We build rack-driven lifting axes for packaging and bakery lines and look after them under service contracts; they run in three shifts and get rough handling.
We need an AC servo motor with holding brake, resolver feedback and drive pinion, 3,000 a year.

1. Rating: 3.3 N m continuous, 11 N m for up to 2 s, 4,000 rpm, about 1,380 W. Our drives give 230 V three-phase from a 310 V bus and read a two-pole resolver.
2. Load: 14 kg hangs on the pinion, to be held and lifted all day. Tooth load peaks at 460 N. With power off, the brake holds at least 1.5 times the load.
3. Mounting to the spigot and bolt circle of IEC 60072 FF130: 110 j6 by 3.5 mm, four 9 mm holes on a 130 mm circle. Shaft end 24 k6 by 50 mm, keyed, with an M8 centre thread, as some machines use a coupling.
4. Rack: module 1.5, 20 degrees, pitch line 24 mm from the shaft axis, middle 92.5 mm ahead of the mounting face. The pinion must come off without opening the motor.
5. Room: 220 mm behind the mounting face, 120 mm ahead, 130 mm wide, 190 mm high.
6. At most 10 kg, for one fitter.
7. The receptacles for our cables fit MIL-DTL-5015 cut-outs: size 16 with eight poles, size 10SL with six. The cables plug in from the side.
8. Air up to 40 °C, flour dust and splashes: IP54, no fan.
9. Cogging at most 1 % of rated torque.
10. A brake change must not need a new feedback alignment. Longer, stronger versions will follow and should share parts.
11. Works cost: aim for €420.
12. The maker should be a motor works with its own winding, machining, gear cutting, press and paint shops, and regular suppliers of castings, forgings, extrusions, mouldings, sheet metal, rubber, magnets and bearings.

## Design

**What the load asks of the shaft**

The rack fixes a 48 mm pitch circle. Holding 14 kg takes 14 × 9.81 × 0.024 = 3.3 N m, exactly the continuous rating, so the pinion turns with the rotor, without gearing. At 11 N m the teeth carry 11 / 0.024 = 460 N, or 490 N with the separating force of 20° teeth.

That force acts 92.5 mm ahead of the mounting face. With bearing centres 17.5 and 122 mm behind it, the front bearing carries 490 × 214.5 / 104.5 = 1,006 N and the rear one 516 N. A 6205 in front (14 kN dynamic rating) would last (14,000 / 1,006)³ = 2,700 million turns at constant peak load. Heat may end its grease sooner; that life must be worked out. Behind, a 6204 floats against a wave washer and lets the shaft grow with heat. The 24 mm shaft is weakest at the rear end of its keyway: 490 N × 87.5 mm / 1,090 mm³ = 39 MPa, or 117 MPa with a notch factor of 3, low for 42CrMo4.

**Four choices that set the layout**

| Choice | Taken | Weighed | Why it loses |
|---|---|---|---|
| Magnets | Ferrite blocks set like spokes between iron poles | Ferrite on the rotor's surface | A pole gets 28 mm of magnet instead of 2 × 18 = 36 mm. The stack grows from 60 to 77 mm and adds about 0.9 kg, which uses up the 10 kg |
| | | Rare-earth magnets | Shorter, but the length isn't needed and the cost aim can't bear them |
| Frame | Extruded housing between cast ends | Die-cast pot | 1.5° of draft over 129 mm leaves 3.4 mm a side to turn away, and each motor length needs a die |
| Feedback | Resolver on its own carrier, reaching over the brake | Resolver on the brake's back | Every brake change moves its stator too, and the brake's fit adds to an air gap of only 0.3 mm |
| Pinion | Sleeve and short pinion shaft | Longer motor shaft | Loses the standard 50 mm end |
| | | One stepped adapter | Its 24 mm bore ends blind, so no broach passes through |

**Torque from a 60 mm stack**

The rotor is 71 mm across in a 72 mm bore. Rated torque needs a shear of 3.3 / (2π × 0.0355² × 0.06) = 7 kPa in the air gap, modest enough to try without a fan. The stator has 24 slots and twelve coils of 38 turns. Wire of 0.95 mm carries 5.5 A at 7.8 A/mm². I estimate that this gives the rated 3.3 N m for 110 W in the copper.

Eight poles and 24 slots cog every 15°. The rotor therefore has three packs, each 5° further round. One sheet serves all three: it has two sets of rod holes, and one outer pack is turned over. Four 4 mm rods carry the torque to two keyed end plates: 11 / (4 × 0.0285) = 96 N a rod.

**Keeping the stator tight when hot**

The housing is shrunk over a stack 0.16 mm larger than its bore. Aluminium outgrows steel by 11.4 × 10⁻⁶ per K, so the grip is gone after 0.16 / (104 × 11.4 × 10⁻⁶) = 135 K, near 155 °C. At the worst sizes I estimate 108 °C, while the housing may reach 113 °C in 40 °C air. A 4 mm pin through the roof therefore enters a notch in the sheets. At peak it carries 11 / 0.052 = 212 N, or 17 MPa in shear. The last seven sheets lie half a turn round and close the notch behind it. The box floor shuts the pin in. But the notch leaves 0.2 mm of play, so the smallest shrink must grow until it grips at 113 °C.

**Brake and resolver**

A bought spring-applied brake holds 6 N m, 1.8 times the load. The resolver has an air gap of only 0.3 mm, so its carrier centres in an 85 mm seat in the rear shield, the piece that also holds the rear bearing. A dowel finds the carrier's angle again after a brake change.

**Materials and processes at 3,000 a year**

| Pieces | Material | Process | What it asks of the shape |
|---|---|---|---|
| Housing | 6063-T6 | Extruded, sawn, bored | One section throughout; other lengths are sawn from the same bar |
| Front flange, rear shield, rear cover | A380 | Die-cast, fits turned | Draft, even walls, cored pockets |
| Terminal box, lid | A380 | Die-cast | Box drilled and tapped; lid needs no machining |
| Stator and rotor sheets | M400-50A, 0.5 mm | Stamped | 360,000 of each a year pay for progressive dies |
| Shaft | 42CrMo4 | Turned, milled, ground | Diameters step down from the collar |
| Seal collar | 100Cr6 | Turned, hardened, ground | Plain running face |
| End plates, resolver carrier | 6061-T6 | Turned, milled or broached | Round blanks |
| Sleeve, pinion shaft | C45 | Turned | Keyway right through the sleeve |
| Pinion | 16MnCr5 | Hobbed, case-hardened, bore ground | Open at both faces for the hob |
| Box and lid gaskets | NBR as drawn, FKM for release | Die-cut | Flat |
| Rating plate | 5052-H32 | Laser-cut | Flat |

Bearings, seals, brake, resolver, magnets, receptacles, plugs and fasteners are bought.

**Keeping flour out**

O-rings of 1.5 mm cord seal three pilots, squeezed to 1.15 mm. An FKM lip runs on the hardened collar. Gaskets lie under box, lid and receptacles. Screws that enter the sealed room at the cover and receptacles have sealing washers; the frame screws end in blind threads outside the O-rings.

**Leads that plug together**

Phase and thermal-switch leads, and the looms from brake and resolver, rise through a 30 mm hole in the roof and a 22 mm grommet to three keyed sockets in the box. The receptacles arrive with leads and plugs fitted. The power receptacle's eight poles are three phases, earth, two for the brake and two for the switches. Earth has its own lug, screwed to bare metal on the housing.

**Assembly and service**

1. Wind and varnish the stator, shrink the housing on, press in the pin.
2. Build and balance the rotor, then press the rear bearing on.
3. Fit seal, collar, front bearing and circlip in the flange. Press this group onto the shaft by the collar, so no force passes the balls.
4. Guide the rotor in, screw on flange and shield, then fit brake, carrier, resolver and cover.
5. Fit box, sockets, receptacles and lid; last come sleeve and pinion.

For a brake change, the cover comes off at two pry notches. The carrier then lifts away with the resolver stator still clamped. But the brake's disc, with a hexagon 26 mm across flats, can't pass the resolver's 28 mm rotor. That rotor must come off too, and no key brings it back to its angle. Its 12 mm seat must get a close-fitting key, and the rotor a keyway. A new shaft seal is more work: the flange must be pulled, and the front bearing is renewed with it. With brake or pinion off, nothing holds the 14 kg: the axis needs a locking pin to take it first.

**Check against the brief**

| Need | Verdict |
|---|---|
| 3.3 and 11 N m, 4,000 rpm, 1,380 W | To be tested. At rated torque and full speed the phase voltage is an estimated 170 V of the 179 V available, a thin margin. The speed up to which it gives 11 N m must be worked out |
| Hold 14 kg | Met by the brake. The motor alone needs its whole 3.3 N m, so that is to be tested with the rating |
| Lift 14 kg all day | Missed as continuous duty. Friction raises lifting to about 3.7 N m. Equal time up and down averages about 3.3 N m before any acceleration, so the cycle needs pauses on the brake. To lift without them the stack must grow, with fewer turns for the same voltage; its length must be worked out from the cycle, which the buyer has yet to give |
| 460 N on the teeth | Met by shaft and bearings, and by the tooth root: 460 / (8 × 1.5 × 0.36) = 106 MPa, low for hardened 16MnCr5 |
| Brake 1.5 times the load | Met: 1.8 |
| Flange, shaft end, rack position, cable cut-outs | Met: spigot 110 × 3.5 mm, four 9 mm holes on 130 mm; shaft 24 × 50 mm, M8; pitch radius 24 mm, middle 92.5 mm ahead; receptacle screws 24.6 and 18.3 mm apart |
| Room | Met by the motor alone: 194.5 of 220 behind, 108 of 120 ahead, 117.3 of 130 wide, 167.8 of 190 mm high, without the cables' plugs. The buyer must say whether the width includes them. The longer stack has 25.5 mm left behind |
| 10 kg | To be weighed with the longer stack, for which the estimate of 9.0 kg leaves 1.0 kg |
| IP54 | To be tested |
| 40 °C, no fan | To be tested. The winding is estimated at 137 °C and the thermal switches open at 140 °C. Such switches vary by some 5 K, so the longer stack must run cooler. NBR seals on a 113 °C housing will age early, so they must be FKM. That housing also burns hands: its label must warn of the heat, and the axis needs a guard that keeps hands off without stopping the air |
| Cogging 1 % | To be tested; estimate 0.5 % |
| Pinion off with the motor closed | Met: one set screw frees the pinion shaft |
| Brake change without a new alignment | Missed: the carrier keeps the stator's angle, but the resolver's rotor has to come off and must be set again |
| Shared parts | Met: flange, shield, cover, box, sheets and resolver stay |
| €420 | Not costed: to be added up before release. Ferrite, the extrusion, one rotor sheet for all packs and the unmachined lid serve it |
| Two-pole resolver | Met. The buyer must confirm its supply, 10 V at 4.5 kHz |
| Motor works as maker | The shops and suppliers named cover the made pieces in all but hardening, which needs a supplier |

Three more points stay open. The removable pinion hangs on two sliding fits with 0.03 mm play each, so its run-out must be measured. The sleeve's set screws stand up to 4.5 mm proud and can catch a glove. M5 × 8 and M8 × 10 must replace them: these end below the surface. The sleeve also reaches past the rack's tooth tips, which run 22.5 mm from the axis, so toward the motor the rack must end less than 10.5 mm from its middle, which the buyer must confirm.

Still missing from the model that follows:

- Holding up release: sunk set screws, stack length, tighter shrink fit, resolver key, FKM seals in the same sizes, the label's heat warning, the cost sum, and, to be settled with the buyer, the lifting cycle, plug room, rack width, resolver supply, and the axis's touch guard and locking pin.

design.py (build123d, millimetres) builds the pieces and their assembly, and ends with product, the parts list, where each made piece names the folder of its shop programs. Its other words: bodies: what moves as one, the first standing still; joins: how the copies of a body hold; joints: a tree, each at 0 in the pose drawn; cables: drawn only; order: each copy with the way it comes from, and how far; show: about six seconds of the product at work; stands: false if it is held, hung or bolted down; mounted: what a wall, door or bench holds; part_of: the larger machine; in_place: wound, tied or threaded where it sits; yearly: how many are made in a year; spec: the ratings, loads, sizes and flows of such a product; drives: what moves each axis; tools: tool points with their payload. Part 1 of 3:

FILE: design.py
"""Brushless AC servo motor, 116 mm frame, 3.3 N m, with holding brake, resolver, output sleeve and pinion.

Round pieces lie along their own z, which is the station: the distance behind the mounting face.
Their x points up in the product, and their y toward the receptacles.
"""

from math import acos, cos, degrees, pi, radians, sin, tan

from build123d import *


# Shop sizes
DRAFT, CORE_DRAFT, CAST_R = 1.5, 3, 0.6
STOCK = 0.5  # left on a casting for turning
GATE_STOCK = 0.8  # on the joint face through which a casting is gated
LEAD_IN = 0.5
PILOT_PLAY = 0.05
PITCH = {3: 0.5, 4: 0.7, 5: 0.8, 8: 1.25}
CLEARANCE = {3: 3.4, 4: 4.5}
CORD, GROOVE_W, GROOVE_DEPTH = 1.5, 2.1, 1.15  # O-rings and their grooves

# Front flange
FLANGE_W, FLANGE_T, FLANGE_CLIP, FLANGE_EDGE_R = 116, 11, 11.5, 3
AXIS_Z = FLANGE_W / 2
SPIGOT_D, SPIGOT_H = 110, 3.5  # IEC 60072 FF130, j6
MOUNT_PCD, MOUNT_D = 130, 9  # IEC 60072 FF130
RECESS_D, RECESS_FLOOR = 101, 6.5
HUB_D, HUB_FACE, HUB_BORE, HUB_CHAMFER = 63, 2, 29.6, 0.3
RIBS, RIB_W, RIB_TOP = 6, 3, 3
FRAME_SCREW = (51.5, 32)
FRAME_SCREWS = [(a * u, b * v) for u, v in (FRAME_SCREW, FRAME_SCREW[::-1]) for a in (1, -1) for b in (1, -1)]
FLANGE_CBORE_D, FLANGE_SEAT = 8, 7
FRONT_PILOT_D, FRONT_PILOT_END, FRONT_GROOVE_AT, PILOT_BORE = 105, 17, 12.8, 96
SEAL_D, SEAL_AT, SEAL_W = 38, 4, 4
FRONT_BEARING, FRONT_BEARING_AT = (25, 52, 15), 10  # 6205
FRONT_BEARING_END = FRONT_BEARING_AT + FRONT_BEARING[2]
FRONT_RELIEF_D, FRONT_BOSS_D, FRONT_BOSS_END, FLANGE_WEB = 45, 60, 29.5, 3
BORE_CLIP_GROOVE, BORE_CLIP_T = 55, 2  # DIN 472
DOWEL_AT, DOWEL_D, DOWEL_L, DOWEL_SEAT, DOWEL_HOLE = (-43, 35.5), 3, 10, 2.98, 3.1
SIDE_POCKET, EAR_POCKET, POCKET_FLOOR = [(55.5, 13), (55.5, 26), (48.2, 26), (52.9, 13)], [(46, 29), (46, 36.8), (40, 36.8)], 3

# Housing
HOUSING_W, ARM_W, EAR_R, FLUTE_R, HOUSING_END = 115, 76, 7.5, 9, 140
FIN_ANGLES, FIN_GAP, FIN_DEPTH = (10, 38, 66), 1.9, 1.8
EXTRUDED_BORE, STATOR_SEAT_D, REAR_PILOT_D = 100, 104, 102
SEAT_RELIEF_D, SEAT_RELIEF_W, FRAME_TAP_DEPTH = 104.6, 2, 13.5
LEAD_HOLE_D, LEAD_HOLE_AT = 30, 113  # the leads pass with their sockets on
EARTH_AT, EARTH_SPOT_D, SPOT_DEPTH, EARTH_TAP_DEPTH = (22.5, 0), 10, 0.3, 8  # a bare spot face on the roof, inside the box

# Rear shield and cover
SHIELD_T, SHIELD_ARM_W, SHIELD_EAR_R, SHIELD_FLUTE_R = 9, 77, 8, 8.5
CUP_D, CUP_END = 113, 164.5
SHIELD_CBORE_D, SHIELD_SEAT = 7.5, 145
WEB_AT, REAR_GROOVE_AT, WEB_BORE, CUP_BORE, CUP_STEP = 130, 133, 34, 95, 143.5
REAR_BEARING, REAR_BEARING_AT = (20, 47, 14), 115  # 6204
REAR_BEARING_END = REAR_BEARING_AT + REAR_BEARING[2]
WAVE_GAP, REAR_BOSS_D, REAR_BOSS_AT = 2, 55, 114
WAVE_WASHER, WAVES = (38, 46, 0.5), 4
WEB_SOCKET_R, WEB_SOCKET_AT, WINDOW_R, WINDOW_PLAY = 43.5, 141, 1.6, 0.1
BRAKE_LEAD = dict(angle=-22.5, pitch=2, columns=1, rows=2)
RESOLVER_LEAD = dict(angle=22.5, pitch=2, columns=1, rows=6)
CARRIER_PAD_W, CARRIER_PAD_FROM, CARRIER_TAP_DEPTH = 8, 41.3, 7.5
COVER_PILOT_D, COVER_PILOT_AT, COVER_GROOVE_AT = 105, 159.5, 161
COVER_D, COVER_END, NOTCH_W, NOTCH_FLOOR = 112.5, 170, 8.5, 166.5
COVER_WASHER, RECEPTACLE_WASHER = (4.5, 7, 1), (3.1, 6.3, 1)  # bonded seals, as these screws enter the sealed room
COVER_SCREW_R, LUG_W, LUG_CORE, COVER_TAP_DEPTH = 47.5, 9.2, (3.1, 8), 10.5
CAP_BASE_D, CAP_TIP_D, CAP_END, COVER_WALL, COVER_BORE = 85, 70, 194.5, 2.5, 98
PRY_W, PRY_H, PRY_FROM, PRY_ANGLE = 10, 2, 53.3, -20  # two notches for a blade, behind the box and underneath

# Terminal box and lid; z is measured from the underside of each
BOX_W, BOX_H, BOX_CORNER_R, BOX_DRAFT, BOX_AT = 76, 43, 4, 2, 109
BOX_WALL, BOX_FLOOR, POST_R = 4.5, 2.5, 3.8  # all four walls are alike, so the lid fits any way round
GASKET_T, GASKET_GAP = 1.5, 1.2
BOX_Z = AXIS_Z + HOUSING_W / 2 + GASKET_GAP
BOX_SCREW_PITCH, BOX_TAP_DEPTH, BOX_SPOT_D = (48, 40), 7.5, 9
FOOT_D, FOOT_ROOM, BOX_GASKET_W = 6.4, 7, 3  # four feet locate the frame gasket and land when 1.9 kN has squeezed it
GROMMET_HOLE, GROMMET_D, GROMMET_BORE, GROMMET_LIP = 25, 29, 22, 1.5
GROMMET_Y = LEAD_HOLE_AT - BOX_AT
EARTH_WINDOW_L, BOSS_TOP, BOSS_TAP_DEPTH = 15, 10, 6.4
POWER_PLUG = dict(at=(0, -22), turn=90, pitch=5.7, columns=2, rows=3, screws=29)
SIGNAL_PLUG = dict(at=(0, 25.5), turn=-90, pitch=3, columns=2, rows=3, screws=21)
BRAKE_PLUG = dict(at=(-23, 0), turn=0, pitch=3, columns=2, rows=1, screws=15)
BOX_PLUGS = (POWER_PLUG, SIGNAL_PLUG, BRAKE_PLUG)
PLUG_RIM, SOCKET_WALL, SOCKET_H, SOCKET_EAR_T, PLUG_SEAT, PLUG_TOP = 0.4, 1.2, 13, 3, 7, 19
CATCH, CATCH_AT, LATCH_W, LATCH_T, LATCH_ROOT, LATCH_TOP = 0.6, 10, 2.4, 0.9, 17, 22
TAIL_PLAY, TAIL_HOLE_DEPTH = 0.3, 8
LID_Z = BOX_Z + BOX_H
LID_H, LID_EDGE_R, LID_SCREW_PITCH, LID_SEAT, LID_RECESS_R, LID_TAP_DEPTH = 7.5, 2, 65, 4.5, 5.5, 8.2
LID_WALL, SKIRT_T, LIP_H, LIP_T, LIP_L = 2.5, 1.1, 2.7, 2, 24
RECEPTACLE_Z, RECEPTACLE_FLANGE_T, PAD_T, PAD_GAP = 21.3, 2, 1, 0.8
# Screw holes and rear barrels are those of the MIL-DTL-5015 panel cut-outs, sizes 16 and 10SL; the signal coupling is M20 x 1.5, the power coupling its maker's own quick thread
POWER = dict(y=-16, flange=31, holes=24.6, barrel=27, crest=28.5, crests=4, pitch=3.3, length=21, bore=24.6, tail=22.2, pin=1.6)
SIGNAL = dict(y=22, flange=25.4, holes=18.3, barrel=19, crest=20, crests=4, pitch=1.5, length=20, bore=16.5, tail=15.9, pin=1)
POWER_PINS = [(0, 0), *[(6 * cos(2 * pi * k / 7), 6 * sin(2 * pi * k / 7)) for k in range(7)]]
SIGNAL_PINS = [(3.6 * cos(k * pi / 3), 3.6 * sin(k * pi / 3)) for k in range(6)]
INSERT_FACE, INSERT_BACK, CONTACT_TIP, CONTACT_BACK = 8, -6, 17, -9

# Rating plate and label
PLATE_L, PLATE_W, PLATE_T, PLATE_R, PLATE_AT = 68, 40, 0.5, 2, 61
RIVET_PITCH, RIVET_D, RIVET_L, PLATE_HOLE = (61, 33), 2, 4, 2.4
LABEL_L, LABEL_W, LABEL_T, LABEL_AT = 15, 42, 0.2, 103.5

# Stator
STACK_AT, SHEETS, SHEET_T = 36, 120, 0.5
STACK_L = SHEETS * SHEET_T
STACK_END = STACK_AT + STACK_L
SHEET_D, STATOR_BORE = STATOR_SEAT_D + 0.16, 72  # shrink fit
STATOR_PIN_D, STATOR_PIN_L, STATOR_PIN_SEAT, STATOR_PIN_LEAD_IN, STATOR_PIN_AT = 4, 8, 3.98, 0.3, 90  # it holds the stator when heat eases the fit; the box's floor shuts it in
PIN_NOTCH_W, PIN_NOTCH_FLOOR, PIN_NOTCH_R = STATOR_PIN_D + 0.2, 50.1, 0.3  # behind a tooth; the shrinking fixture clocks the stack by it
TURNED_SHEETS = 7  # the last sheets lie half a turn round, and so close the notch behind the pin
SLOTS, TOOTH_W, SLOT_MOUTH, SLOT_FROM, SLOT_TO, SLOT_R = 24, 4, 2, 37, 47, 0.5
PAPER_T, LINER_CUFF, WEDGE_T, WEDGE_LAP = 0.25, 3, 0.3, 3
COILS, COIL_SPAN = 12, 3 * 360 / SLOTS
HEAD_AT, HEAD_END, HEAD_BORE_R, TIER_R, HEAD_R = 4, 16, 36.8, 43, 49.25  # the end turns lie in two tiers, the long coils outside the short ones

# Rotor
ROTOR_D, POLES, CROWN_R = 71, 8, 22  # crowned poles give a sine-shaped field
PACKS, SKEW = 3, 360 / SLOTS / 3  # each pack stands a third of a slot pitch further round, which cancels the cogging
PACK_SHEETS, PACK_L = SHEETS // PACKS, STACK_L / PACKS
MAGNET_W, MAGNET_H, MAGNET_L, MAGNET_AT, MAGNET_CHAMFER, GLUE = 11, 18, PACK_L - 0.2, 15.5, 0.4, 0.05
POCKET_AT, SPOKE_W, SPOKE_END, NIB_W, POLE_LIP, PUNCH_R = 14.5, 0.6, 17.5, 1.6, 1.2, 0.25  # the spokes are so thin that they saturate
RODS, ROD_D, ROD_R, ROD_HOLE, ROD_SEAT, ROD_LEAD_IN = 4, 4, 28.5, 4.1, 3.98, 0.3
ROD_SEAT_DEPTH, ROD_DRILL, ROD_DRILL_DEPTH, ROD_VENT = 3.5, 3.8, 4, 2.5  # the floors of the seats shut the rods in
END_PLATE_D, END_PLATE_T, END_HUB_D, END_HUB_L = 68, 5, 37, 9
BALANCE_HOLES, BALANCE_R, BALANCE_START, BALANCE_SCREW_L = 8, 29, 22.5, 4
LOCK_WASHER_T, LOCK_NUT_T = 1.8, 7

# Shaft: keys are DIN 6885 (width, height, length, depth in the shaft)
SHAFT_D, SHAFT_L, SHAFT_TAP_DEPTH = 24, 50, 19  # IEC 60072, k6
KEY_ANGLE, SEAL_COLLAR_D = 130, 29
OUTPUT_KEY, OUTPUT_KEY_AT = (8, 7, 40, 4), -25
ROTOR_KEY, ROTOR_KEYS_AT = (4, 4, 8, 2.5), (31.5, 100.2)
BRAKE_KEY, BRAKE_KEY_AT = (5, 5, 10, 3), 140
COLLAR_D, ROTOR_SEAT_D, ROTOR_SEAT_END = 31, 26, 104.5
NUT_THREAD, TAIL_THREAD = (25, 1.5), (10, 1)
BRAKE_SEAT_D, RESOLVER_SEAT_D, RESOLVER_SEAT_END, SHAFT_END = 17, 12, 181.5, 191
BRAKE_CLIP = (16.2, 1)  # DIN 471 groove diameter and ring thickness
K_FIT, PRESS, LIGHT_PRESS, SLIP = 0.01, 0.04, 0.03, 0.03  # both presses are between ground faces

# Brake and resolver
BRAKE_D, BRAKE_AT, BRAKE_L, BRAKE_BORE, BRAKE_PILOT_H = 80, 134, 28, 32, 1.5
BRAKE_END = BRAKE_AT + BRAKE_L
BRAKE_SCREW_R, BRAKE_BOSS_AT, BRAKE_HUB_AF, BRAKE_HUB_L = 35, 125, 26, 12
BRAKE_PLATE_T, DISC_D, DISC_T, ARMATURE_T, BRAKE_GAP = 3, 62, 5.5, 4, 0.2
ARMATURE_AT = BRAKE_AT + BRAKE_PLATE_T + DISC_T
YOKE_AT = ARMATURE_AT + ARMATURE_T + BRAKE_GAP
BRAKE_COIL, BRAKE_SPRING_D, BRAKE_SPRING_L = (41, 60, 9), 6, 11
CARRIER_D, CLAMP_SCREW_R, CARRIER_BORE, CARRIER_END = 69, 30.3, 32, 170
CARRIER_PILOT_D, CARRIER_PILOT_L, CARRIER_SCREW_R, BRAKE_ROOM = 85, 2.5, 45.3, 0.5
CARRIER_REACH, CARRIER_ARM_W, CARRIER_WAIST, CARRIER_ARM_R = 48, 14, 35.5, 8.5
RESOLVER_D, RESOLVER_AT, RESOLVER_L, RESOLVER_FLANGE_T = 52.4, 165, 22, 5.5  # size 21
RESOLVER_BODY_D, RESOLVER_ROTOR_D, RESOLVER_ROTOR_L = 48, 28, 20

# Output sleeve and pinion
SLEEVE_D, SLEEVE_AT, SLEEVE_L = 49, -12, 70
SLEEVE_END = SLEEVE_AT - SLEEVE_L
SLEEVE_KEYWAY_TO = SHAFT_D / 2 + 3.3  # DIN 6885
SET_SCREWS = [(5, 14, -28), (8, 12, -58)]  # thread, length, station
SHANK_D, STUB_D, STUB_END = 22, 20, -108
SHANK_KEY, SHANK_KEY_AT = (8, 7, 25, 4), -65  # as wide as the motor's key, since one keyway runs through the sleeve
MODULE, TEETH, PRESSURE_ANGLE, BACKLASH, PINION_W, PINION_AT = 1.5, 32, 20, 0.08, 8, -88.5
PINION_KEY, PINION_KEYWAY = (6, 6, 7.5, 3.5), (5.97, 6, 14, 3.5)  # the keyway is P9, and grips its key

ON_BASE = (Align.CENTER, Align.CENTER, Align.MIN)


def outline(points, plane=Plane.XY):
    """A closed outline; a third number rounds that corner."""
    with BuildSketch(plane) as shape:
        with BuildLine():
            Polyline([p[:2] for p in points], close=True)
        make_face()
        for p in points:
            if len(p) > 2:
                fillet(shape.vertices().sort_by_distance((p[0], p[1], 0))[0], p[2])
    return shape.sketch


def half_section(points):
    """The half section of a round piece, as (radius, z)."""
    return outline(points, Plane.XZ)


def ring(bore, outside, start, end):
    """The half section of a plain ring."""
    return half_section([(bore / 2, start), (outside / 2, start), (outside / 2, end), (bore / 2, end)])


def level(z):
    return Plane.XY.offset(z)


def lean(depth, angle):
    return depth * tan(radians(angle))


def polar(r, angle):
    return r * cos(radians(angle)), r * sin(radians(angle))


def drill_depth(thread, tapped):
    """Full-diameter depth of the core hole under a blind thread."""
    return tapped + 2 * PITCH[thread]


def drilled(d, depth):
    """A drilled hole with its point, from z = 0 down."""
    with BuildPart() as hole:
        revolve(half_section([(0, 0), (d / 2, 0), (d / 2, -depth), (0, -depth - lean(d / 2, 20))]), Axis.Z)
    return hole.part


def tapped(thread, depth):
    """A blind tapped hole, from z = 0 down."""
    with BuildPart() as hole:
        add(drilled(thread - PITCH[thread], drill_depth(thread, depth)))
        extrude(Face(Wire.make_circle(thread / 2)), -depth)
    return hole.part


def drafted(plan, start, end, angle=DRAFT):
    """A prism that has that plan at z = start, and narrows toward z = end."""
    with BuildPart() as prism:
        extrude(plan, abs(end - start), taper=angle)
        if end < start:
            mirror(about=Plane.XY, mode=Mode.REPLACE)
    return prism.part.moved(Pos(0, 0, start))


def inside_corners(casting):
    """The sharp inside edges of a casting."""
    faces_at, corners = {}, []
    for face in casting.faces():
        for edge in face.edges():
            faces_at.setdefault(edge, []).append(face)
    for edge, faces in faces_at.items():
        a, b = faces[0].normal_at(edge @ 0.5), faces[-1].normal_at(edge @ 0.5)
        if a.get_angle(b) > 15 and casting.is_inside(edge @ 0.5 + (a - b).normalized() * 0.05):
            corners.append(edge)
    return corners


def sealed_pilot(d, root, groove, tip):
    """The outside of a pilot with its O-ring groove and lead-in, from the joint face to the tip."""
    r, floor, way = (d - PILOT_PLAY) / 2, d / 2 - GROOVE_DEPTH, 1 if tip > root else -1
    near, far = (groove, groove + GROOVE_W)[::way]
    return [(r, root), (r, near), (floor, near), (floor, far), (r, far), (r, tip - way * LEAD_IN), (r - LEAD_IN, tip)]


def cross_points(width, arm, ear, flute):
    """The cross-shaped outline that housing and rear shield share."""
    w, a = width / 2, arm / 2
    quarter = [(w, a, ear), (a, a, flute), (a, w, ear)]
    return [(x * c - y * s, x * s + y * c, r) for c, s in ((1, 0), (0, 1), (-1, 0), (0, -1)) for x, y, r in quarter]


# ---------------------------------------------------------------- frame


def flange_plan():
    w, c = FLANGE_W / 2, FLANGE_W / 2 - FLANGE_CLIP
    corners = [(w, -c), (w, c), (c, w), (-c, w), (-w, c), (-w, -c), (-c, -w), (c, -w)]
    return outline([(x, y, FLANGE_EDGE_R) for x, y in corners])


def core_pin(d, depth):
    """A cored blind hole, from z = 0 up."""
    with BuildPart() as pin:
        revolve(half_section([(0, 0), (d / 2, 0), (d / 2 - lean(depth, CORE_DRAFT), depth, CAST_R), (0, depth)]), Axis.Z)
    return pin.part


def core_pocket(corners, mouth, floor):
    with BuildPart() as pocket:
        add(drafted(outline([(x, y, 1.2) for x, y in corners]), mouth, floor, CORE_DRAFT))
        fillet(pocket.faces().filter_by(Axis.Z).sort_by(SortBy.AREA)[0].edges(), CAST_R)
        mirror(about=Plane.XZ)
    return pocket.part


def core_pockets(mouth, floor):
    """Pockets that thin the rim of a casting where the housing covers it; the dowel takes the place of one."""
    with BuildPart() as pockets:
        with PolarLocations(0, 4):
            add([core_pocket(corners, mouth, floor) for corners in (SIDE_POCKET, EAR_POCKET)])
    return pockets.solids().sort_by_distance((*DOWEL_AT, mouth))[1:]


def cast_front_flange():
    """The flange as it leaves the die, parted at its joint face."""
    face, back, bore = -SPIGOT_H - STOCK, FLANGE_T + GATE_STOCK, FRONT_BEARING[1] / 2 - STOCK
    recess, web = RECESS_D / 2, RECESS_FLOOR + FLANGE_WEB
    with BuildPart() as flange:
        add([drafted(flange_plan(), FLANGE_T, z) for z in (-STOCK, back)])
        extrude(Face(Wire.make_circle(recess + 2, level(face))), back - face, mode=Mode.SUBTRACT)
        revolve(half_section([
            (HUB_BORE / 2 - STOCK, HUB_FACE), (HUB_D / 2, HUB_FACE, 1), (HUB_D / 2 + 1.5, RECESS_FLOOR, 1.5), (recess - 1, RECESS_FLOOR, 2.5), (recess, face),
            (SPIGOT_D / 2 + STOCK, face), (SPIGOT_D / 2 + STOCK + 0.2, -STOCK), (SPIGOT_D / 2 + STOCK + 0.2, back),
            (FRONT_PILOT_D / 2 + STOCK + 0.2, back), (FRONT_PILOT_D / 2 + STOCK, FRONT_PILOT_END + STOCK), (PILOT_BORE / 2, FRONT_PILOT_END + STOCK), (PILOT_BORE / 2 - 0.6, web, 1.5),
            (FRONT_BOSS_D / 2 + 0.5, web, 0.8), (FRONT_BOSS_D / 2, FRONT_BOSS_END + STOCK), (bore, FRONT_BOSS_END + STOCK), (bore - 0.6, FRONT_BEARING_AT + STOCK, CAST_R),
            (FRONT_RELIEF_D / 2 - STOCK, FRONT_BEARING_AT + STOCK), (FRONT_RELIEF_D / 2 - STOCK - 0.3, SEAL_AT + SEAL_W + STOCK, 1),
            (SEAL_D / 2 - STOCK, SEAL_AT + SEAL_W + STOCK), (SEAL_D / 2 - STOCK - 0.4, SEAL_AT + STOCK, 1), (HUB_BORE / 2 - STOCK - 0.3, SEAL_AT + STOCK)]), Axis.Z)
        rib = outline([(-RIB_W / 2, RIB_TOP, 0.7), (RIB_W / 2, RIB_TOP, 0.7), (RIB_W / 2 + 0.6, RECESS_FLOOR + 1), (-RIB_W / 2 - 0.6, RECESS_FLOOR + 1)], Plane.YZ.offset(HUB_D / 2 - 2))
        with PolarLocations(0, RIBS, 30):
            add(extrude(rib, recess - HUB_D / 2 + 3, dir=(1, 0, 0), mode=Mode.PRIVATE))
        fillet(inside_corners(flange.part), CAST_R)
        add(core_pockets(back, POCKET_FLOOR), mode=Mode.SUBTRACT)
        with Locations((*DOWEL_AT, back)):
            add(core_pin(DOWEL_D, DOWEL_L / 2 + GATE_STOCK), rotation=(180, 0, 0), mode=Mode.SUBTRACT)
        with Locations(level(-STOCK)):
            with PolarLocations(MOUNT_PCD / 2, 4, 45):
                Cone(MOUNT_D / 2, MOUNT_D / 2 - lean(back + STOCK, 2), back + STOCK, align=ON_BASE, mode=Mode.SUBTRACT)
            with Locations(FRAME_SCREWS):
                add(core_pin(FLANGE_CBORE_D - 0.1, FLANGE_SEAT), mode=Mode.SUBTRACT)
    return flange.part


FLANGE_FRONT = [(SPIGOT_D / 2 - 0.8, -SPIGOT_H), (SPIGOT_D / 2, -SPIGOT_H + 0.8), (SPIGOT_D / 2, 0)]
FLANGE_PILOT = sealed_pilot(FRONT_PILOT_D, FLANGE_T, FRONT_GROOVE_AT, FRONT_PILOT_END)
FLANGE_BORE = [(FRONT_BEARING[1] / 2 + LEAD_IN, FRONT_BOSS_END), (FRONT_BEARING[1] / 2, FRONT_BOSS_END - 1), (FRONT_BEARING[1] / 2, FRONT_BEARING_AT),
               (FRONT_RELIEF_D / 2, FRONT_BEARING_AT), (FRONT_RELIEF_D / 2, SEAL_AT + SEAL_W), (SEAL_D / 2 + 0.3, SEAL_AT + SEAL_W), (SEAL_D / 2, SEAL_AT + SEAL_W - 0.8),
               (SEAL_D / 2, SEAL_AT), (HUB_BORE / 2, SEAL_AT), (HUB_BORE / 2, HUB_FACE + HUB_CHAMFER), (HUB_BORE / 2 + HUB_CHAMFER, HUB_FACE)]


def make_front_flange():
    out, inside = FLANGE_W, PILOT_BORE / 2 - 2
    with BuildPart() as flange:
        add(cast_front_flange())
        revolve(half_section([(inside, -SPIGOT_H - 1), (inside, -SPIGOT_H), *FLANGE_FRONT, (out, 0), (out, -SPIGOT_H - 1)]), Axis.Z, mode=Mode.SUBTRACT)
        revolve(half_section([(out, FLANGE_T), *FLANGE_PILOT, (inside, FRONT_PILOT_END), (inside, FRONT_BOSS_END), *FLANGE_BORE, (HUB_BORE / 2 + HUB_CHAMFER, 0), (0, 0),
                              (0, FRONT_BOSS_END + 1), (out, FRONT_BOSS_END + 1)]), Axis.Z, mode=Mode.SUBTRACT)
        revolve(ring(0, BORE_CLIP_GROOVE, FRONT_BEARING_END, FRONT_BEARING_END + BORE_CLIP_T + 0.15), Axis.Z, mode=Mode.SUBTRACT)
        with Locations(Plane.XY.reverse()):
            with PolarLocations(MOUNT_PCD / 2, 4, 45):
                CounterSinkHole(MOUNT_D / 2, MOUNT_D / 2 + LEAD_IN, FLANGE_T + 1, 90)
            with Locations(FRAME_SCREWS):
                CounterBoreHole(CLEARANCE[4] / 2, FLANGE_CBORE_D / 2, FLANGE_SEAT, FLANGE_T + 1)
        with Locations((*DOWEL_AT, FLANGE_T)):
            add(drilled(DOWEL_HOLE, DOWEL_L / 2 + 0.5), mode=Mode.SUBTRACT)
    return flange.part


def housing_section():
    """The outside of the extrusion: a cross with fluted corners, and three grooves along each edge."""
    ear = (HOUSING_W / 2 - EAR_R, ARM_W / 2 - EAR_R)
    with BuildSketch() as section:
        add(outline(cross_points(HOUSING_W, ARM_W, EAR_R, FLUTE_R)))
        for side in (1, -1):
            with PolarLocations(0, 4), Locations((ear[0], side * ear[1])), Locations([Rot(0, 0, side * a) for a in FIN_ANGLES]), Locations((EAR_R, 0)):
                SlotOverall(2 * FIN_DEPTH, FIN_GAP, mode=Mode.SUBTRACT)
    return section.sketch


HOUSING_BORE = [(FRONT_PILOT_D / 2 + 0.4, FLANGE_T), (FRONT_PILOT_D / 2, FLANGE_T + 1), (FRONT_PILOT_D / 2, FRONT_PILOT_END + 1), (STATOR_SEAT_D / 2, FRONT_PILOT_END + 2.5),
                (STATOR_SEAT_D / 2, STACK_END), (REAR_PILOT_D / 2, STACK_END), (REAR_PILOT_D / 2, HOUSING_END - 1), (REAR_PILOT_D / 2 + 0.4, HOUSING_END)]
ROOF = Plane((HOUSING_W / 2, 0, BOX_AT), x_dir=(0, 1, 0), z_dir=(1, 0, 0))
PLATE_SIDE = Plane((0, HOUSING_W / 2, PLATE_AT), x_dir=(0, 0, 1), z_dir=(0, 1, 0))


def make_housing():
    with BuildPart() as housing:
        extrude(level(FLANGE_T) * housing_section(), HOUSING_END - FLANGE_T)
        revolve(half_section([(0, FLANGE_T), *HOUSING_BORE, (0, HOUSING_END)]), Axis.Z, mode=Mode.SUBTRACT)
        revolve(ring(0, SEAT_RELIEF_D, STACK_END - SEAT_RELIEF_W, STACK_END), Axis.Z, mode=Mode.SUBTRACT)
        for z, way in ((FLANGE_T, 180), (HOUSING_END, 0)):
            with Locations([(x, y, z) for x, y in FRAME_SCREWS]):
                add(tapped(4, FRAME_TAP_DEPTH), rotation=(way, 0, 0), mode=Mode.SUBTRACT)
            with Locations((*DOWEL_AT, z)):
                add(drilled(DOWEL_SEAT, DOWEL_L / 2), rotation=(way, 0, 0), mode=Mode.SUBTRACT)
        with Locations(ROOF):
            with GridLocations(*BOX_SCREW_PITCH, 2, 2):
                add(tapped(4, BOX_TAP_DEPTH), mode=Mode.SUBTRACT)
            with Locations((0, GROMMET_Y)):
                Hole(LEAD_HOLE_D / 2, 12)
            with Locations((0, STATOR_PIN_AT - BOX_AT)):
                CounterSinkHole(STATOR_PIN_SEAT / 2, STATOR_PIN_D / 2 + STATOR_PIN_LEAD_IN, STATOR_PIN_L, 90)
            with Locations(EARTH_AT):
                Hole(EARTH_SPOT_D / 2, SPOT_DEPTH)
            with Locations((*EARTH_AT, -SPOT_DEPTH)):
                add(tapped(4, EARTH_TAP_DEPTH), mode=Mode.SUBTRACT)
        with Locations(PLATE_SIDE), GridLocations(*RIVET_PITCH, 2, 2):
            add(drilled(RIVET_D, RIVET_L + 0.5), mode=Mode.SUBTRACT)
    return housing.part


def radial_lug(width, reach):
    """The plan of a screw lug that runs out from a cover screw to a radius."""
    with BuildSketch() as lug:
        with Locations((COVER_SCREW_R, 0)):
            Circle(width / 2)
            Rectangle(reach - COVER_SCREW_R, width, align=(Align.MIN, Align.CENTER))
    return lug.sketch


def cast_rear_shield():
    """The shield as it leaves the die, parted at its joint face."""
    plan = outline(cross_points(FLANGE_W, SHIELD_ARM_W, SHIELD_EAR_R, SHIELD_FLUTE_R))
    front, back, rim = HOUSING_END - GATE_STOCK, HOUSING_END + SHIELD_T, CUP_END + STOCK
    bore, floor, pilot = REAR_BEARING[1] / 2 - STOCK, REAR_BEARING_END + WAVE_GAP - STOCK, REAR_PILOT_D / 2 + STOCK
    with BuildPart() as shield:
        add([drafted(plan, HOUSING_END, z) for z in (front, back)])
        extrude(Face(Wire.make_circle(COVER_PILOT_D / 2 + 1, level(front))), back - front, mode=Mode.SUBTRACT)
        revolve(half_section([
            (WEB_BORE / 2 - STOCK - 0.3, floor), (bore - 0.7, floor, 1), (bore, REAR_BOSS_AT - STOCK), (REAR_BOSS_D / 2, REAR_BOSS_AT - STOCK), (REAR_BOSS_D / 2 + 0.6, WEB_AT, 1.5),
            (pilot, WEB_AT), (pilot + 0.3, front), (CUP_D / 2, front), (CUP_D / 2, back), (CUP_D / 2 - lean(rim - back, 1.2), rim), (COVER_PILOT_D / 2 - STOCK, rim),
            (COVER_PILOT_D / 2 - STOCK - 0.8, CUP_STEP, 1.5), (CUP_BORE / 2 + 0.5, CUP_STEP, 1), (CUP_BORE / 2, BRAKE_AT + BRAKE_PILOT_H + STOCK, 1),
            (BRAKE_D / 2 - STOCK, BRAKE_AT + BRAKE_PILOT_H + STOCK), (BRAKE_D / 2 - STOCK - 0.3, BRAKE_AT + STOCK, 1), (WEB_BORE / 2 - STOCK, BRAKE_AT + STOCK)]), Axis.Z)
        room = revolve(half_section([(0, BRAKE_AT), (pilot - 2, BRAKE_AT), (pilot - 2, HOUSING_END), (CUP_D / 2 - 2, HOUSING_END + 1), (CUP_D / 2 - 2, rim), (0, rim)]), Axis.Z, mode=Mode.PRIVATE)
        pad = outline([(CARRIER_PAD_FROM, -CARRIER_PAD_W / 2, 1.5), (CUP_D / 2, -CARRIER_PAD_W / 2), (CUP_D / 2, CARRIER_PAD_W / 2), (CARRIER_PAD_FROM, CARRIER_PAD_W / 2, 1.5)])
        for shape, start in ((radial_lug(LUG_W, CUP_D / 2 - 2), 45), (pad, 0)):
            with PolarLocations(0, 4, start):
                add(drafted(shape, BRAKE_AT + BRAKE_PILOT_H, COVER_PILOT_AT + STOCK) & room)
        with Locations(level(BRAKE_BOSS_AT)), PolarLocations(BRAKE_SCREW_R, 3, 60):
            Cone(4, 4.4, WEB_AT - BRAKE_BOSS_AT + 1, align=ON_BASE)
        fillet(inside_corners(shield.part), CAST_R)
        add(core_pockets(front, back - POCKET_FLOOR), mode=Mode.SUBTRACT)
        with Locations([(x, y, SHIELD_SEAT + STOCK) for x, y in FRAME_SCREWS]):
            Cone(SHIELD_CBORE_D / 2 - 0.7, SHIELD_CBORE_D / 2 - 0.3, back - SHIELD_SEAT, align=ON_BASE, mode=Mode.SUBTRACT)
        with Locations(level(COVER_PILOT_AT + 1 - LUG_CORE[1])), PolarLocations(COVER_SCREW_R, 4, 45):
            Cone(LUG_CORE[0] / 2 - lean(LUG_CORE[1], 2), LUG_CORE[0] / 2, LUG_CORE[1], align=ON_BASE, mode=Mode.SUBTRACT)
    return shield.part


SHIELD_PILOT = sealed_pilot(REAR_PILOT_D, HOUSING_END, REAR_GROOVE_AT, WEB_AT)
SHIELD_BORE = [(REAR_BEARING[1] / 2 + LEAD_IN, REAR_BOSS_AT), (REAR_BEARING[1] / 2 + K_FIT, REAR_BOSS_AT + 1), (REAR_BEARING[1] / 2 + K_FIT, REAR_BEARING_END + WAVE_GAP),
               (WEB_BORE / 2, REAR_BEARING_END + WAVE_GAP), (WEB_BORE / 2, BRAKE_AT)]
SHIELD_COVER_SEAT = [(COVER_PILOT_D / 2 + 0.4, CUP_END), (COVER_PILOT_D / 2, CUP_END - 1), (COVER_PILOT_D / 2, COVER_PILOT_AT)]
SHIELD_CARRIER_SEAT = [(CARRIER_PILOT_D / 2 + 0.3, COVER_PILOT_AT), (CARRIER_PILOT_D / 2, COVER_PILOT_AT - 0.3), (CARRIER_PILOT_D / 2, COVER_PILOT_AT - CARRIER_PILOT_L - 0.5)]
CARRIER_DOWEL, *CARRIER_SCREWS = [polar(CARRIER_SCREW_R, 90 * k) for k in range(4)]
SHIELD_BRAKE_SEAT = [(BRAKE_D / 2 + 0.3, BRAKE_AT + BRAKE_PILOT_H + STOCK), (BRAKE_D / 2, BRAKE_AT + BRAKE_PILOT_H), (BRAKE_D / 2, BRAKE_AT)]


def plug_size(plug, wall):
    return tuple(plug[count] * plug["pitch"] + 2 * (PLUG_RIM + wall) for count in ("columns", "rows"))


def web_window(lead, play):
    """The corners of the shank of a socket in the shield's web; its catch passes through with it."""
    w, l = (size / 2 + play for size in plug_size(lead, SOCKET_WALL))
    return [(x, y, WINDOW_R - WINDOW_PLAY + play) for x, y in ((-w, -l), (w + CATCH, -l), (w + CATCH, l), (-w, l))]


def web_seat(lead):
    return Rot(0, 0, lead["angle"]) * Pos(WEB_SOCKET_R, 0, WEB_SOCKET_AT)


def make_rear_shield():
    out, inside = FLANGE_W, BRAKE_D / 2 + 0.3
    with BuildPart() as shield:
        add(cast_rear_shield())
        revolve(half_section([(out, HOUSING_END), *SHIELD_PILOT, (SHIELD_PILOT[-1][0], REAR_BOSS_AT), *SHIELD_BORE, (0, BRAKE_AT), (0, REAR_BOSS_AT - 1), (out, REAR_BOSS_AT - 1)]), Axis.Z, mode=Mode.SUBTRACT)
        revolve(half_section([(out, CUP_END), *SHIELD_COVER_SEAT, *SHIELD_CARRIER_SEAT, (inside, SHIELD_CARRIER_SEAT[-1][1]), *SHIELD_BRAKE_SEAT, (0, BRAKE_AT),
                              (0, CUP_END + 1), (out, CUP_END + 1)]), Axis.Z, mode=Mode.SUBTRACT)
        with Locations([(x, y, CUP_END) for x, y in FRAME_SCREWS]):
            CounterBoreHole(CLEARANCE[4] / 2, SHIELD_CBORE_D / 2, CUP_END - SHIELD_SEAT, CUP_END - HOUSING_END + 1)
        with Locations(level(COVER_PILOT_AT)), PolarLocations(COVER_SCREW_R, 4, 45):
            add(tapped(4, COVER_TAP_DEPTH), mode=Mode.SUBTRACT)
        with Locations(level(BRAKE_AT)), PolarLocations(BRAKE_SCREW_R, 3, 60):
            Hole(2, BRAKE_AT - BRAKE_BOSS_AT)
        with Locations(level(COVER_PILOT_AT)):
            with Locations(CARRIER_SCREWS):
                add(tapped(3, CARRIER_TAP_DEPTH), mode=Mode.SUBTRACT)
            with Locations(CARRIER_DOWEL):
                add(drilled(DOWEL_SEAT, DOWEL_L / 2), mode=Mode.SUBTRACT)
        for lead in (BRAKE_LEAD, RESOLVER_LEAD):
            extrude(web_seat(lead) * outline(web_window(lead, WINDOW_PLAY)), WEB_SOCKET_AT - WEB_AT, dir=(0, 0, -1), mode=Mode.SUBTRACT)
        with Locations((*DOWEL_AT, HOUSING_END)):
            add(drilled(DOWEL_HOLE, DOWEL_L / 2 + 0.5), rotation=(180, 0, 0), mode=Mode.SUBTRACT)
    return shield.part


def pry_notches():
    """Open to the joint face: a blade in them lifts the cover off its O-ring."""
    plan = outline([(PRY_FROM, -PRY_W / 2, 1), (COVER_D / 2 + 2, -PRY_W / 2), (COVER_D / 2 + 2, PRY_W / 2), (PRY_FROM, PRY_W / 2, 1)])
    with BuildPart() as notches:
        with PolarLocations(0, 2, PRY_ANGLE):
            add(drafted(plan, CUP_END - GATE_STOCK - CAST_R - 0.1, CUP_END + PRY_H, CORE_DRAFT))
        fillet(notches.edges().group_by(Axis.Z)[-1], CAST_R)
    return notches.part


def cast_rear_cover():
    """The cover as it leaves the die, parted at its joint face."""
    joint, tip, inner = CUP_END - GATE_STOCK, COVER_PILOT_AT - STOCK, COVER_END - COVER_WALL
    pilot, rim = COVER_PILOT_D / 2 + STOCK, COVER_D / 2
    with BuildPart() as cover:
        revolve(half_section([
            (0, CAP_END), (CAP_TIP_D / 2, CAP_END, 5), (CAP_BASE_D / 2, COVER_END, 1), (rim - 0.2, COVER_END, 0.8), (rim, CUP_END), (rim - 0.05, joint), (pilot + 0.2, joint), (pilot, tip),
            (COVER_BORE / 2 + 0.4, tip), (COVER_BORE / 2, inner, 0.8), (CAP_BASE_D / 2 - 2, inner, 3), (CAP_TIP_D / 2 - 2, CAP_END - COVER_WALL, 2.5), (0, CAP_END - COVER_WALL)]), Axis.Z)
        with PolarLocations(0, 4, 45):
            add(drafted(radial_lug(NOTCH_W + 4, pilot - 1), inner + 1, CUP_END, CORE_DRAFT))
            add(drafted(radial_lug(LUG_W, pilot - 1), CUP_END, tip, CORE_DRAFT))
            add(drafted(radial_lug(NOTCH_W + 0.4, rim + 2), COVER_END + 1, NOTCH_FLOOR, CORE_DRAFT), mode=Mode.SUBTRACT)
        fillet(inside_corners(cover.part), CAST_R)
        add(pry_notches(), mode=Mode.SUBTRACT)
        with Locations(level(tip)), PolarLocations(COVER_SCREW_R, 4, 45):
            Cone(CLEARANCE[4] / 2 + lean(NOTCH_FLOOR - tip, CORE_DRAFT), CLEARANCE[4] / 2, NOTCH_FLOOR - tip, align=ON_BASE, mode=Mode.SUBTRACT)
    return cover.part


COVER_PILOT = sealed_pilot(COVER_PILOT_D, CUP_END, COVER_GROOVE_AT, COVER_PILOT_AT)


def make_rear_cover():
    with BuildPart() as cover:
        add(cast_rear_cover())
        revolve(half_section([(COVER_D, CUP_END), *COVER_PILOT, (0, COVER_PILOT_AT), (0, COVER_PILOT_AT - 1), (COVER_D, COVER_PILOT_AT - 1)]), Axis.Z, mode=Mode.SUBTRACT)
    return cover.part


# ---------------------------------------------------------------- terminal box


def wall_seat(receptacle):
    """Where a receptacle sits on the drafted wall of the box; z points out."""
    x = BOX_W / 2 - lean(BOX_H - RECEPTACLE_Z, BOX_DRAFT)
    return Plane((x, receptacle["y"], RECEPTACLE_Z), x_dir=(0, 1, 0), z_dir=(cos(radians(BOX_DRAFT)), 0, -sin(radians(BOX_DRAFT))))


def square(half, r):
    return [(half, half, r), (-half, half, r), (-half, -half, r), (half, -half, r)]


def room_plan(inset, post):
    """The inside of box, gasket or lid, round the four corner screws."""
    w, p = BOX_W / 2 - BOX_WALL - inset, LID_SCREW_PITCH / 2 - post
    half = [(w, p, 1.5), (p, p, post - inset - 1), (p, w, 1.5), (-p, w, 1.5), (-p, p, post - inset - 1), (-w, p, 1.5)]
    return half + [(x, -y, r) for x, y, r in half[::-1]]


def socket_seat(plug):
    return Pos(*plug["at"], BOSS_TOP) * Rot(0, 0, plug["turn"])


SOCKET_SCREWS = [tuple((socket_seat(plug) * Pos(0, side * plug["screws"] / 2)).position)[:2] for plug in BOX_PLUGS for side in (1, -1)]


def earth_window():
    """The opening in the floor through which the earth lug reaches the housing."""
    with BuildSketch() as plan:
        with Locations((EARTH_AT[0], EARTH_AT[1] - (EARTH_WINDOW_L - EARTH_SPOT_D) / 2)):
            SlotOverall(EARTH_WINDOW_L, EARTH_SPOT_D, rotation=90)
    return drafted(plan.sketch, BOX_FLOOR, 0, CORE_DRAFT)


def cast_terminal_box():
    """The box as it leaves the die, parted at its rim."""
    with BuildPart() as box:
        add(drafted(outline(square(BOX_W / 2, BOX_CORNER_R)), BOX_H, 0, BOX_DRAFT))
        inset = lean(BOX_H - BOX_FLOOR, BOX_DRAFT)
        loft([outline(room_plan(inset, POST_R + inset), level(BOX_FLOOR)), outline(room_plan(0, POST_R), level(BOX_H))], ruled=True, mode=Mode.SUBTRACT)
        with Locations([(x, y, BOX_FLOOR) for x, y in SOCKET_SCREWS]):
            Cone(4.4, 4, BOSS_TOP - BOX_FLOOR, align=ON_BASE)
        fillet(box.faces().filter_by(Axis.Z).sort_by(Axis.Z)[1].edges(), CAST_R)
        with Locations(level(-GASKET_GAP)), GridLocations(*BOX_SCREW_PITCH, 2, 2):
            Cone(FOOT_D / 2, FOOT_D / 2 + 0.15, GASKET_GAP, align=ON_BASE)
        add(earth_window(), mode=Mode.SUBTRACT)
        with Locations(level(BOX_H)), GridLocations(LID_SCREW_PITCH, LID_SCREW_PITCH, 2, 2):
            add(core_pin(*LUG_CORE), rotation=(180, 0, 0), mode=Mode.SUBTRACT)
    return box.part


def make_terminal_box():
    with BuildPart() as box:
        add(cast_terminal_box())
        with Locations(level(BOX_H)), GridLocations(LID_SCREW_PITCH, LID_SCREW_PITCH, 2, 2):
            add(tapped(4, LID_TAP_DEPTH), mode=Mode.SUBTRACT)
        with Locations([(x, y, BOSS_TOP) for x, y in SOCKET_SCREWS]):
            add(tapped(4, BOSS_TAP_DEPTH), mode=Mode.SUBTRACT)
        with Locations(level(BOX_FLOOR)), GridLocations(*BOX_SCREW_PITCH, 2, 2):
            CounterBoreHole(CLEARANCE[4] / 2, BOX_SPOT_D / 2, SPOT_DEPTH, BOX_FLOOR + GASKET_GAP)
        with Locations((0, GROMMET_Y)):
            Hole(GROMMET_HOLE / 2, BOX_FLOOR)
        for receptacle in (POWER, SIGNAL):
            with Locations(wall_seat(receptacle)):
                Hole((receptacle["tail"] + TAIL_PLAY) / 2, TAIL_HOLE_DEPTH)
                with GridLocations(receptacle["holes"], receptacle["holes"], 2, 2):
                    add(tapped(3, BOSS_TAP_DEPTH), mode=Mode.SUBTRACT)
    return box.part


def make_lid():
    """Its skirt lands on the rim of the box, hides the gasket and sets its squeeze."""
    corner = LID_SCREW_PITCH / 2 - LID_RECESS_R - 0.3
    with BuildPart() as lid:
        extrude(outline(square(BOX_W / 2, BOX_CORNER_R)), LID_H, taper=BOX_DRAFT)
        fillet(lid.edges().group_by(Axis.Z)[-1], LID_EDGE_R)
        add(drafted(outline(square(BOX_W / 2 - SKIRT_T, BOX_CORNER_R - SKIRT_T)), 0, GASKET_GAP, 5), mode=Mode.SUBTRACT)
        loft([outline(room_plan(LIP_T + 0.8 + lean(z, 5), LID_RECESS_R + LID_WALL + lean(z, 5)), level(z)) for z in (0, LID_H - LID_WALL)], ruled=True, mode=Mode.SUBTRACT)
        recess = outline([(corner, corner, LID_RECESS_R), (BOX_W, corner), (BOX_W, BOX_W), (corner, BOX_W)])
        with PolarLocations(0, 4):
            add(drafted(recess, LID_H + 1, LID_SEAT, 5), mode=Mode.SUBTRACT)
        near, far = BOX_W / 2 - BOX_WALL - LIP_T, BOX_W / 2 - BOX_WALL - 0.1
        lip = outline([(near, -LIP_L / 2, 0.5), (far, -LIP_L / 2, 0.5), (far, LIP_L / 2, 0.5), (near, LIP_L / 2, 0.5)])
        with PolarLocations(0, 4):
            add(drafted(lip, GASKET_GAP, -LIP_H, 4))
        fillet(inside_corners(lid.part), CAST_R)
        with GridLocations(LID_SCREW_PITCH, LID_SCREW_PITCH, 2, 2):
            Cone(CLEARANCE[4] / 2 + lean(LID_SEAT, CORE_DRAFT), CLEARANCE[4] / 2, LID_SEAT, align=ON_BASE, mode=Mode.SUBTRACT)
    return lid.part


LID_GASKET_W, LID_GASKET_R, LID_GASKET_ROOM = BOX_W - 2 * SKIRT_T - 1.2, BOX_CORNER_R - SKIRT_T - 0.6, room_plan(-0.5, POST_R)
BOX_GASKET_ROOM = [pitch + FOOT_ROOM for pitch in BOX_SCREW_PITCH]
BOX_GASKET = [size + 2 * BOX_GASKET_W for size in BOX_GASKET_ROOM]


def make_lid_gasket():
    with BuildPart() as gasket:
        with BuildSketch():
            RectangleRounded(LID_GASKET_W, LID_GASKET_W, LID_GASKET_R)
            add(outline(LID_GASKET_ROOM), mode=Mode.SUBTRACT)
            with GridLocations(LID_SCREW_PITCH, LID_SCREW_PITCH, 2, 2):
                Circle(CLEARANCE[4] / 2, mode=Mode.SUBTRACT)
        extrude(amount=GASKET_T)
    return gasket.part


def make_box_gasket():
    with BuildPart() as gasket:
        with BuildSketch():
            RectangleRounded(*BOX_GASKET, FOOT_ROOM / 2 + BOX_GASKET_W)
            RectangleRounded(*BOX_GASKET_ROOM, FOOT_ROOM / 2, mode=Mode.SUBTRACT)
        extrude(amount=GASKET_T)
    return gasket.part


def make_rating_plate():
    with BuildPart() as plate:
        with BuildSketch():
            RectangleRounded(PLATE_L, PLATE_W, PLATE_R)
            with GridLocations(*RIVET_PITCH, 2, 2):
                Circle(PLATE_HOLE / 2, mode=Mode.SUBTRACT)
        extrude(amount=PLATE_T)
    return plate.part


# ---------------------------------------------------------------- stator


def slot_side(r, inset=0):
    """Half the width of a slot between parallel teeth."""
    return r * tan(pi / SLOTS) - (TOOTH_W / 2 + inset) / cos(pi / SLOTS)


def slot_fill(inset, start, end=SLOT_TO):
    """What lies in a slot, from a radius outward."""
    end -= inset
    return [(start, -slot_side(start, inset)), (end, -slot_side(end, inset), 1 - inset), (end, slot_side(end, inset), 1 - inset), (start, slot_side(start, inset))]


SLOT_HALF = [(STATOR_BORE / 2 - 1, SLOT_MOUTH / 2), (SLOT_FROM, SLOT_MOUTH / 2), (SLOT_FROM, slot_side(SLOT_FROM), SLOT_R), (SLOT_TO, slot_side(SLOT_TO), 1)]
SLOT = [(p[0], -p[1], *p[2:]) for p in SLOT_HALF] + SLOT_HALF[::-1]
SLOT_START = 180 / SLOTS
PIN_NOTCH = [(x, side * PIN_NOTCH_W / 2, PIN_NOTCH_R) for x, side in ((PIN_NOTCH_FLOOR, -1), (SHEET_D / 2 + 1, -1), (SHEET_D / 2 + 1, 1), (PIN_NOTCH_FLOOR, 1))]


def make_stator_sheet():
    with BuildPart() as sheet:
        with BuildSketch():
            Circle(SHEET_D / 2)
            Circle(STATOR_BORE / 2, mode=Mode.SUBTRACT)
            with PolarLocations(0, SLOTS, SLOT_START):
                add(outline(SLOT), mode=Mode.SUBTRACT)
            add(outline(PIN_NOTCH), mode=Mode.SUBTRACT)
        extrude(amount=SHEET_T)
    return sheet.part

def make_slot_liner():
    with BuildPart() as liner:
        with BuildSketch():
            add(outline(slot_fill(0, SLOT_FROM + SLOT_R)))
            add(outline(slot_fill(PAPER_T, SLOT_FROM)), mode=Mode.SUBTRACT)
        extrude(amount=STACK_L / 2 + LINER_CUFF, both=True)
    return liner.part


def channel(inset, start, end, r):
    """The inner end of a slot, with rounded corners."""
    return outline([(start, -slot_side(start, inset), r), (end, -slot_side(end, inset)), (end, slot_side(end, inset)), (start, slot_side(start, inset), r)])


WEDGE_END = SLOT_FROM + SLOT_R + WEDGE_LAP


def wedge_section():
    with BuildSketch() as section:
        add(channel(PAPER_T, SLOT_FROM, WEDGE_END, SLOT_R))
        add(channel(PAPER_T + WEDGE_T, SLOT_FROM + WEDGE_T, SLOT_TO, SLOT_R - WEDGE_T), mode=Mode.SUBTRACT)
    return section.sketch


def make_slot_wedge():
    """A channel whose legs lap inside the liner, so that the two close round the coil."""
    with BuildPart() as wedge:
        extrude(wedge_section(), STACK_L / 2 + LINER_CUFF, both=True)
    return wedge.part


INNER_TIER, OUTER_TIER = (HEAD_BORE_R, TIER_R - PAPER_T / 2), (TIER_R + PAPER_T / 2, HEAD_R)


def coil(inner, outer):
    """Two sides three slots apart, and at each end of the stack an end turn between radii inner and outer."""
    start, end, reach = STACK_L / 2 + HEAD_AT, STACK_L / 2 + HEAD_END, COIL_SPAN / 2 + 5.2
    with BuildSketch() as side:
        add(outline(slot_fill(PAPER_T, WEDGE_END)))
        add(channel(PAPER_T + WEDGE_T, SLOT_FROM + WEDGE_T, WEDGE_END + 1, SLOT_R - WEDGE_T))
    with BuildSketch() as riser:
        Circle(outer - PAPER_T)
        Circle(inner + PAPER_T, mode=Mode.SUBTRACT)
        add(side.sketch, mode=Mode.INTERSECT)
    with BuildPart() as turns:
        with PolarLocations(0, 2, -COIL_SPAN / 2, COIL_SPAN, endpoint=True):
            for section, z in ((side, start), (riser, start + 3)):
                add(extrude(section.sketch, z, both=True, mode=Mode.PRIVATE))
        for way in (1, -1):
            near, far = way * (start + PAPER_T), way * end
            bridge = half_section([(inner, near, 1.8), (outer, near, 1.8), (outer, far, 1.8), (inner, far, 1.8)])
            revolve(bridge.rotate(Axis.Z, -reach), Axis.Z, 2 * reach)
    return turns.part


def make_short_coil():
    return coil(*INNER_TIER)


def make_long_coil():
    return coil(*OUTER_TIER)


def make_phase_paper():
    """A band between the tiers, slit and folded under each end turn and between neighbours; z = 0 is the end of the stack."""
    flap, step = COIL_SPAN / 2 - 6.5, 360 / COILS
    with BuildPart() as paper:
        revolve(ring(2 * INNER_TIER[1], 2 * OUTER_TIER[0], HEAD_AT, HEAD_END), Axis.Z)
        for edge, start in ((HEAD_BORE_R, 0), (HEAD_R - 0.1, step)):
            with PolarLocations(0, COILS // 2, start - flap):
                add(revolve(ring(2 * edge, 2 * TIER_R, HEAD_AT, HEAD_AT + PAPER_T), Axis.Z, 2 * flap, mode=Mode.PRIVATE))
            with Locations(level(HEAD_AT)), PolarLocations((edge + TIER_R) / 2, COILS // 2, start + step):
                Box(abs(edge - TIER_R), PAPER_T, HEAD_END - HEAD_AT, align=ON_BASE)
    return paper.part


def make_head_tape():
    """Wound round the end turns, between them and the housing; z = 0 is the end of the stack."""
    return make_ring(2 * HEAD_R, 2 * (HEAD_R + PAPER_T), HEAD_END)


def make_thermal_switch():
    with BuildPart() as switch:
        Box(6, 12, 3.6, align=ON_BASE)
        fillet(switch.edges().filter_by(Axis.Z), 1.5)
    return switch.part


# ---------------------------------------------------------------- rotor


def keyway(d, station, key):
    """A sunk keyway along a shaft of diameter d, on the side of +x."""
    with BuildPart() as slot:
        with BuildSketch(Plane((d / 2 - key[3], 0, station), x_dir=(0, 0, 1), z_dir=(1, 0, 0))):
            SlotOverall(key[2], key[0])
        extrude(amount=key[1])
    return slot.part


def keyway_section(width, to, *corner):
    return [(0, -width / 2), (to, -width / 2, *corner), (to, width / 2, *corner), (0, width / 2)]


def hub_keyway(section, start, end):
    with BuildPart() as slot:
        extrude(outline(section, level(start)), end - start)
    return slot.part


def shaft_profile(grind=0):
    """The outside of the shaft from its nose to its tail; grind is left on the journals."""
    nose, front, rear = SHAFT_D / 2 + grind, (FRONT_BEARING[0] + K_FIT) / 2 + grind, (REAR_BEARING[0] + K_FIT) / 2 + grind
    seat, nut, brake, tail, thread = ROTOR_SEAT_D / 2 + grind, NUT_THREAD[0] / 2, (BRAKE_SEAT_D - SLIP) / 2, (RESOLVER_SEAT_D - SLIP) / 2, TAIL_THREAD[0] / 2
    collar = STACK_AT - END_HUB_L
    return [(SHAFT_D / 2 - 1, -SHAFT_L), (nose, 1 + grind - SHAFT_L), (nose, grind), (front, LEAD_IN + grind), (front, FRONT_BEARING_END), (COLLAR_D / 2, FRONT_BEARING_END),
            (COLLAR_D / 2, collar), (seat, collar), (seat, ROTOR_SEAT_END - 1 - 2 * grind), (nut, ROTOR_SEAT_END), (nut, REAR_BEARING_AT - 0.8), (nut - 0.8, REAR_BEARING_AT),
            (rear, REAR_BEARING_AT), (rear, BRAKE_AT - LEAD_IN - grind), (rear - LEAD_IN - grind, BRAKE_AT), (brake, BRAKE_AT), (brake, RESOLVER_AT - LEAD_IN), (brake - LEAD_IN, RESOLVER_AT),
            (tail, RESOLVER_AT), (tail, RESOLVER_SEAT_END - 1), (thread, RESOLVER_SEAT_END), (thread, SHAFT_END - 0.7), (thread - 0.7, SHAFT_END)]


BRAKE_GROOVE = (BRAKE_CLIP[0], BRAKE_AT + BRAKE_HUB_L, BRAKE_AT + BRAKE_HUB_L + BRAKE_CLIP[1] + 0.1)
SHAFT_KEYWAYS = [(SHAFT_D, OUTPUT_KEY_AT, OUTPUT_KEY), *[(ROTOR_SEAT_D, z, ROTOR_KEY) for z in ROTOR_KEYS_AT], (BRAKE_SEAT_D, BRAKE_KEY_AT, BRAKE_KEY)]
CENTRE_HOLE_D, TAIL_CENTRE_D = 11, 4  # DIN 332


def make_shaft():
    with BuildPart() as shaft:
        revolve(half_section([(0, -SHAFT_L), *shaft_profile(), (TAIL_CENTRE_D / 2, SHAFT_END), (0, SHAFT_END - lean(TAIL_CENTRE_D / 2, 60))]), Axis.Z)
        revolve(ring(BRAKE_GROOVE[0], COLLAR_D, *BRAKE_GROOVE[1:]), Axis.Z, mode=Mode.SUBTRACT)
        for way in SHAFT_KEYWAYS:
            add(keyway(*way), mode=Mode.SUBTRACT)
        with Locations((0, 0, -SHAFT_L)):
            add(tapped(8, SHAFT_TAP_DEPTH), rotation=(180, 0, 0), mode=Mode.SUBTRACT)
            Cone(CENTRE_HOLE_D / 2, 0, lean(CENTRE_HOLE_D / 2, 60), align=ON_BASE, mode=Mode.SUBTRACT)
    return shaft.part


SEAL_COLLAR_BORE, SEAL_COLLAR_CHAMFER = FRONT_BEARING[0] + K_FIT - LIGHT_PRESS, 0.3
THRUST_D, THRUST_AT, THRUST_R, LIP_LEAD_IN = 32.5, 8.5, 0.8, 1.2
SEAL_COLLAR_NOSE = SEAL_COLLAR_D / 2 - lean(LIP_LEAD_IN, 20)


def make_seal_collar():
    """It runs in the lip seal and is the shoulder of the shaft end. Pressed on cold, it drives the bearing's inner ring home with its flange, and then locks it."""
    bore, r, c = SEAL_COLLAR_BORE / 2, SEAL_COLLAR_D / 2, SEAL_COLLAR_CHAMFER
    with BuildPart() as collar:
        revolve(half_section([(bore, c), (bore + c, 0), (SEAL_COLLAR_NOSE, 0), (r, LIP_LEAD_IN), (r, THRUST_AT, THRUST_R), (THRUST_D / 2, THRUST_AT), (THRUST_D / 2, FRONT_BEARING_AT),
                              (bore + c, FRONT_BEARING_AT), (bore, FRONT_BEARING_AT - c)]), Axis.Z)
    return collar.part


def turned(points, angle):
    """Corners, turned about the axis."""
    c, s = polar(1, angle)
    return [(p[0] * c - p[1] * s, p[0] * s + p[1] * c, *p[2:]) for p in points]


def spoke_side(x):
    """Half the width of a magnet's pocket between two spokes."""
    return x * tan(pi / POLES) - SPOKE_W / 2 / cos(pi / POLES)
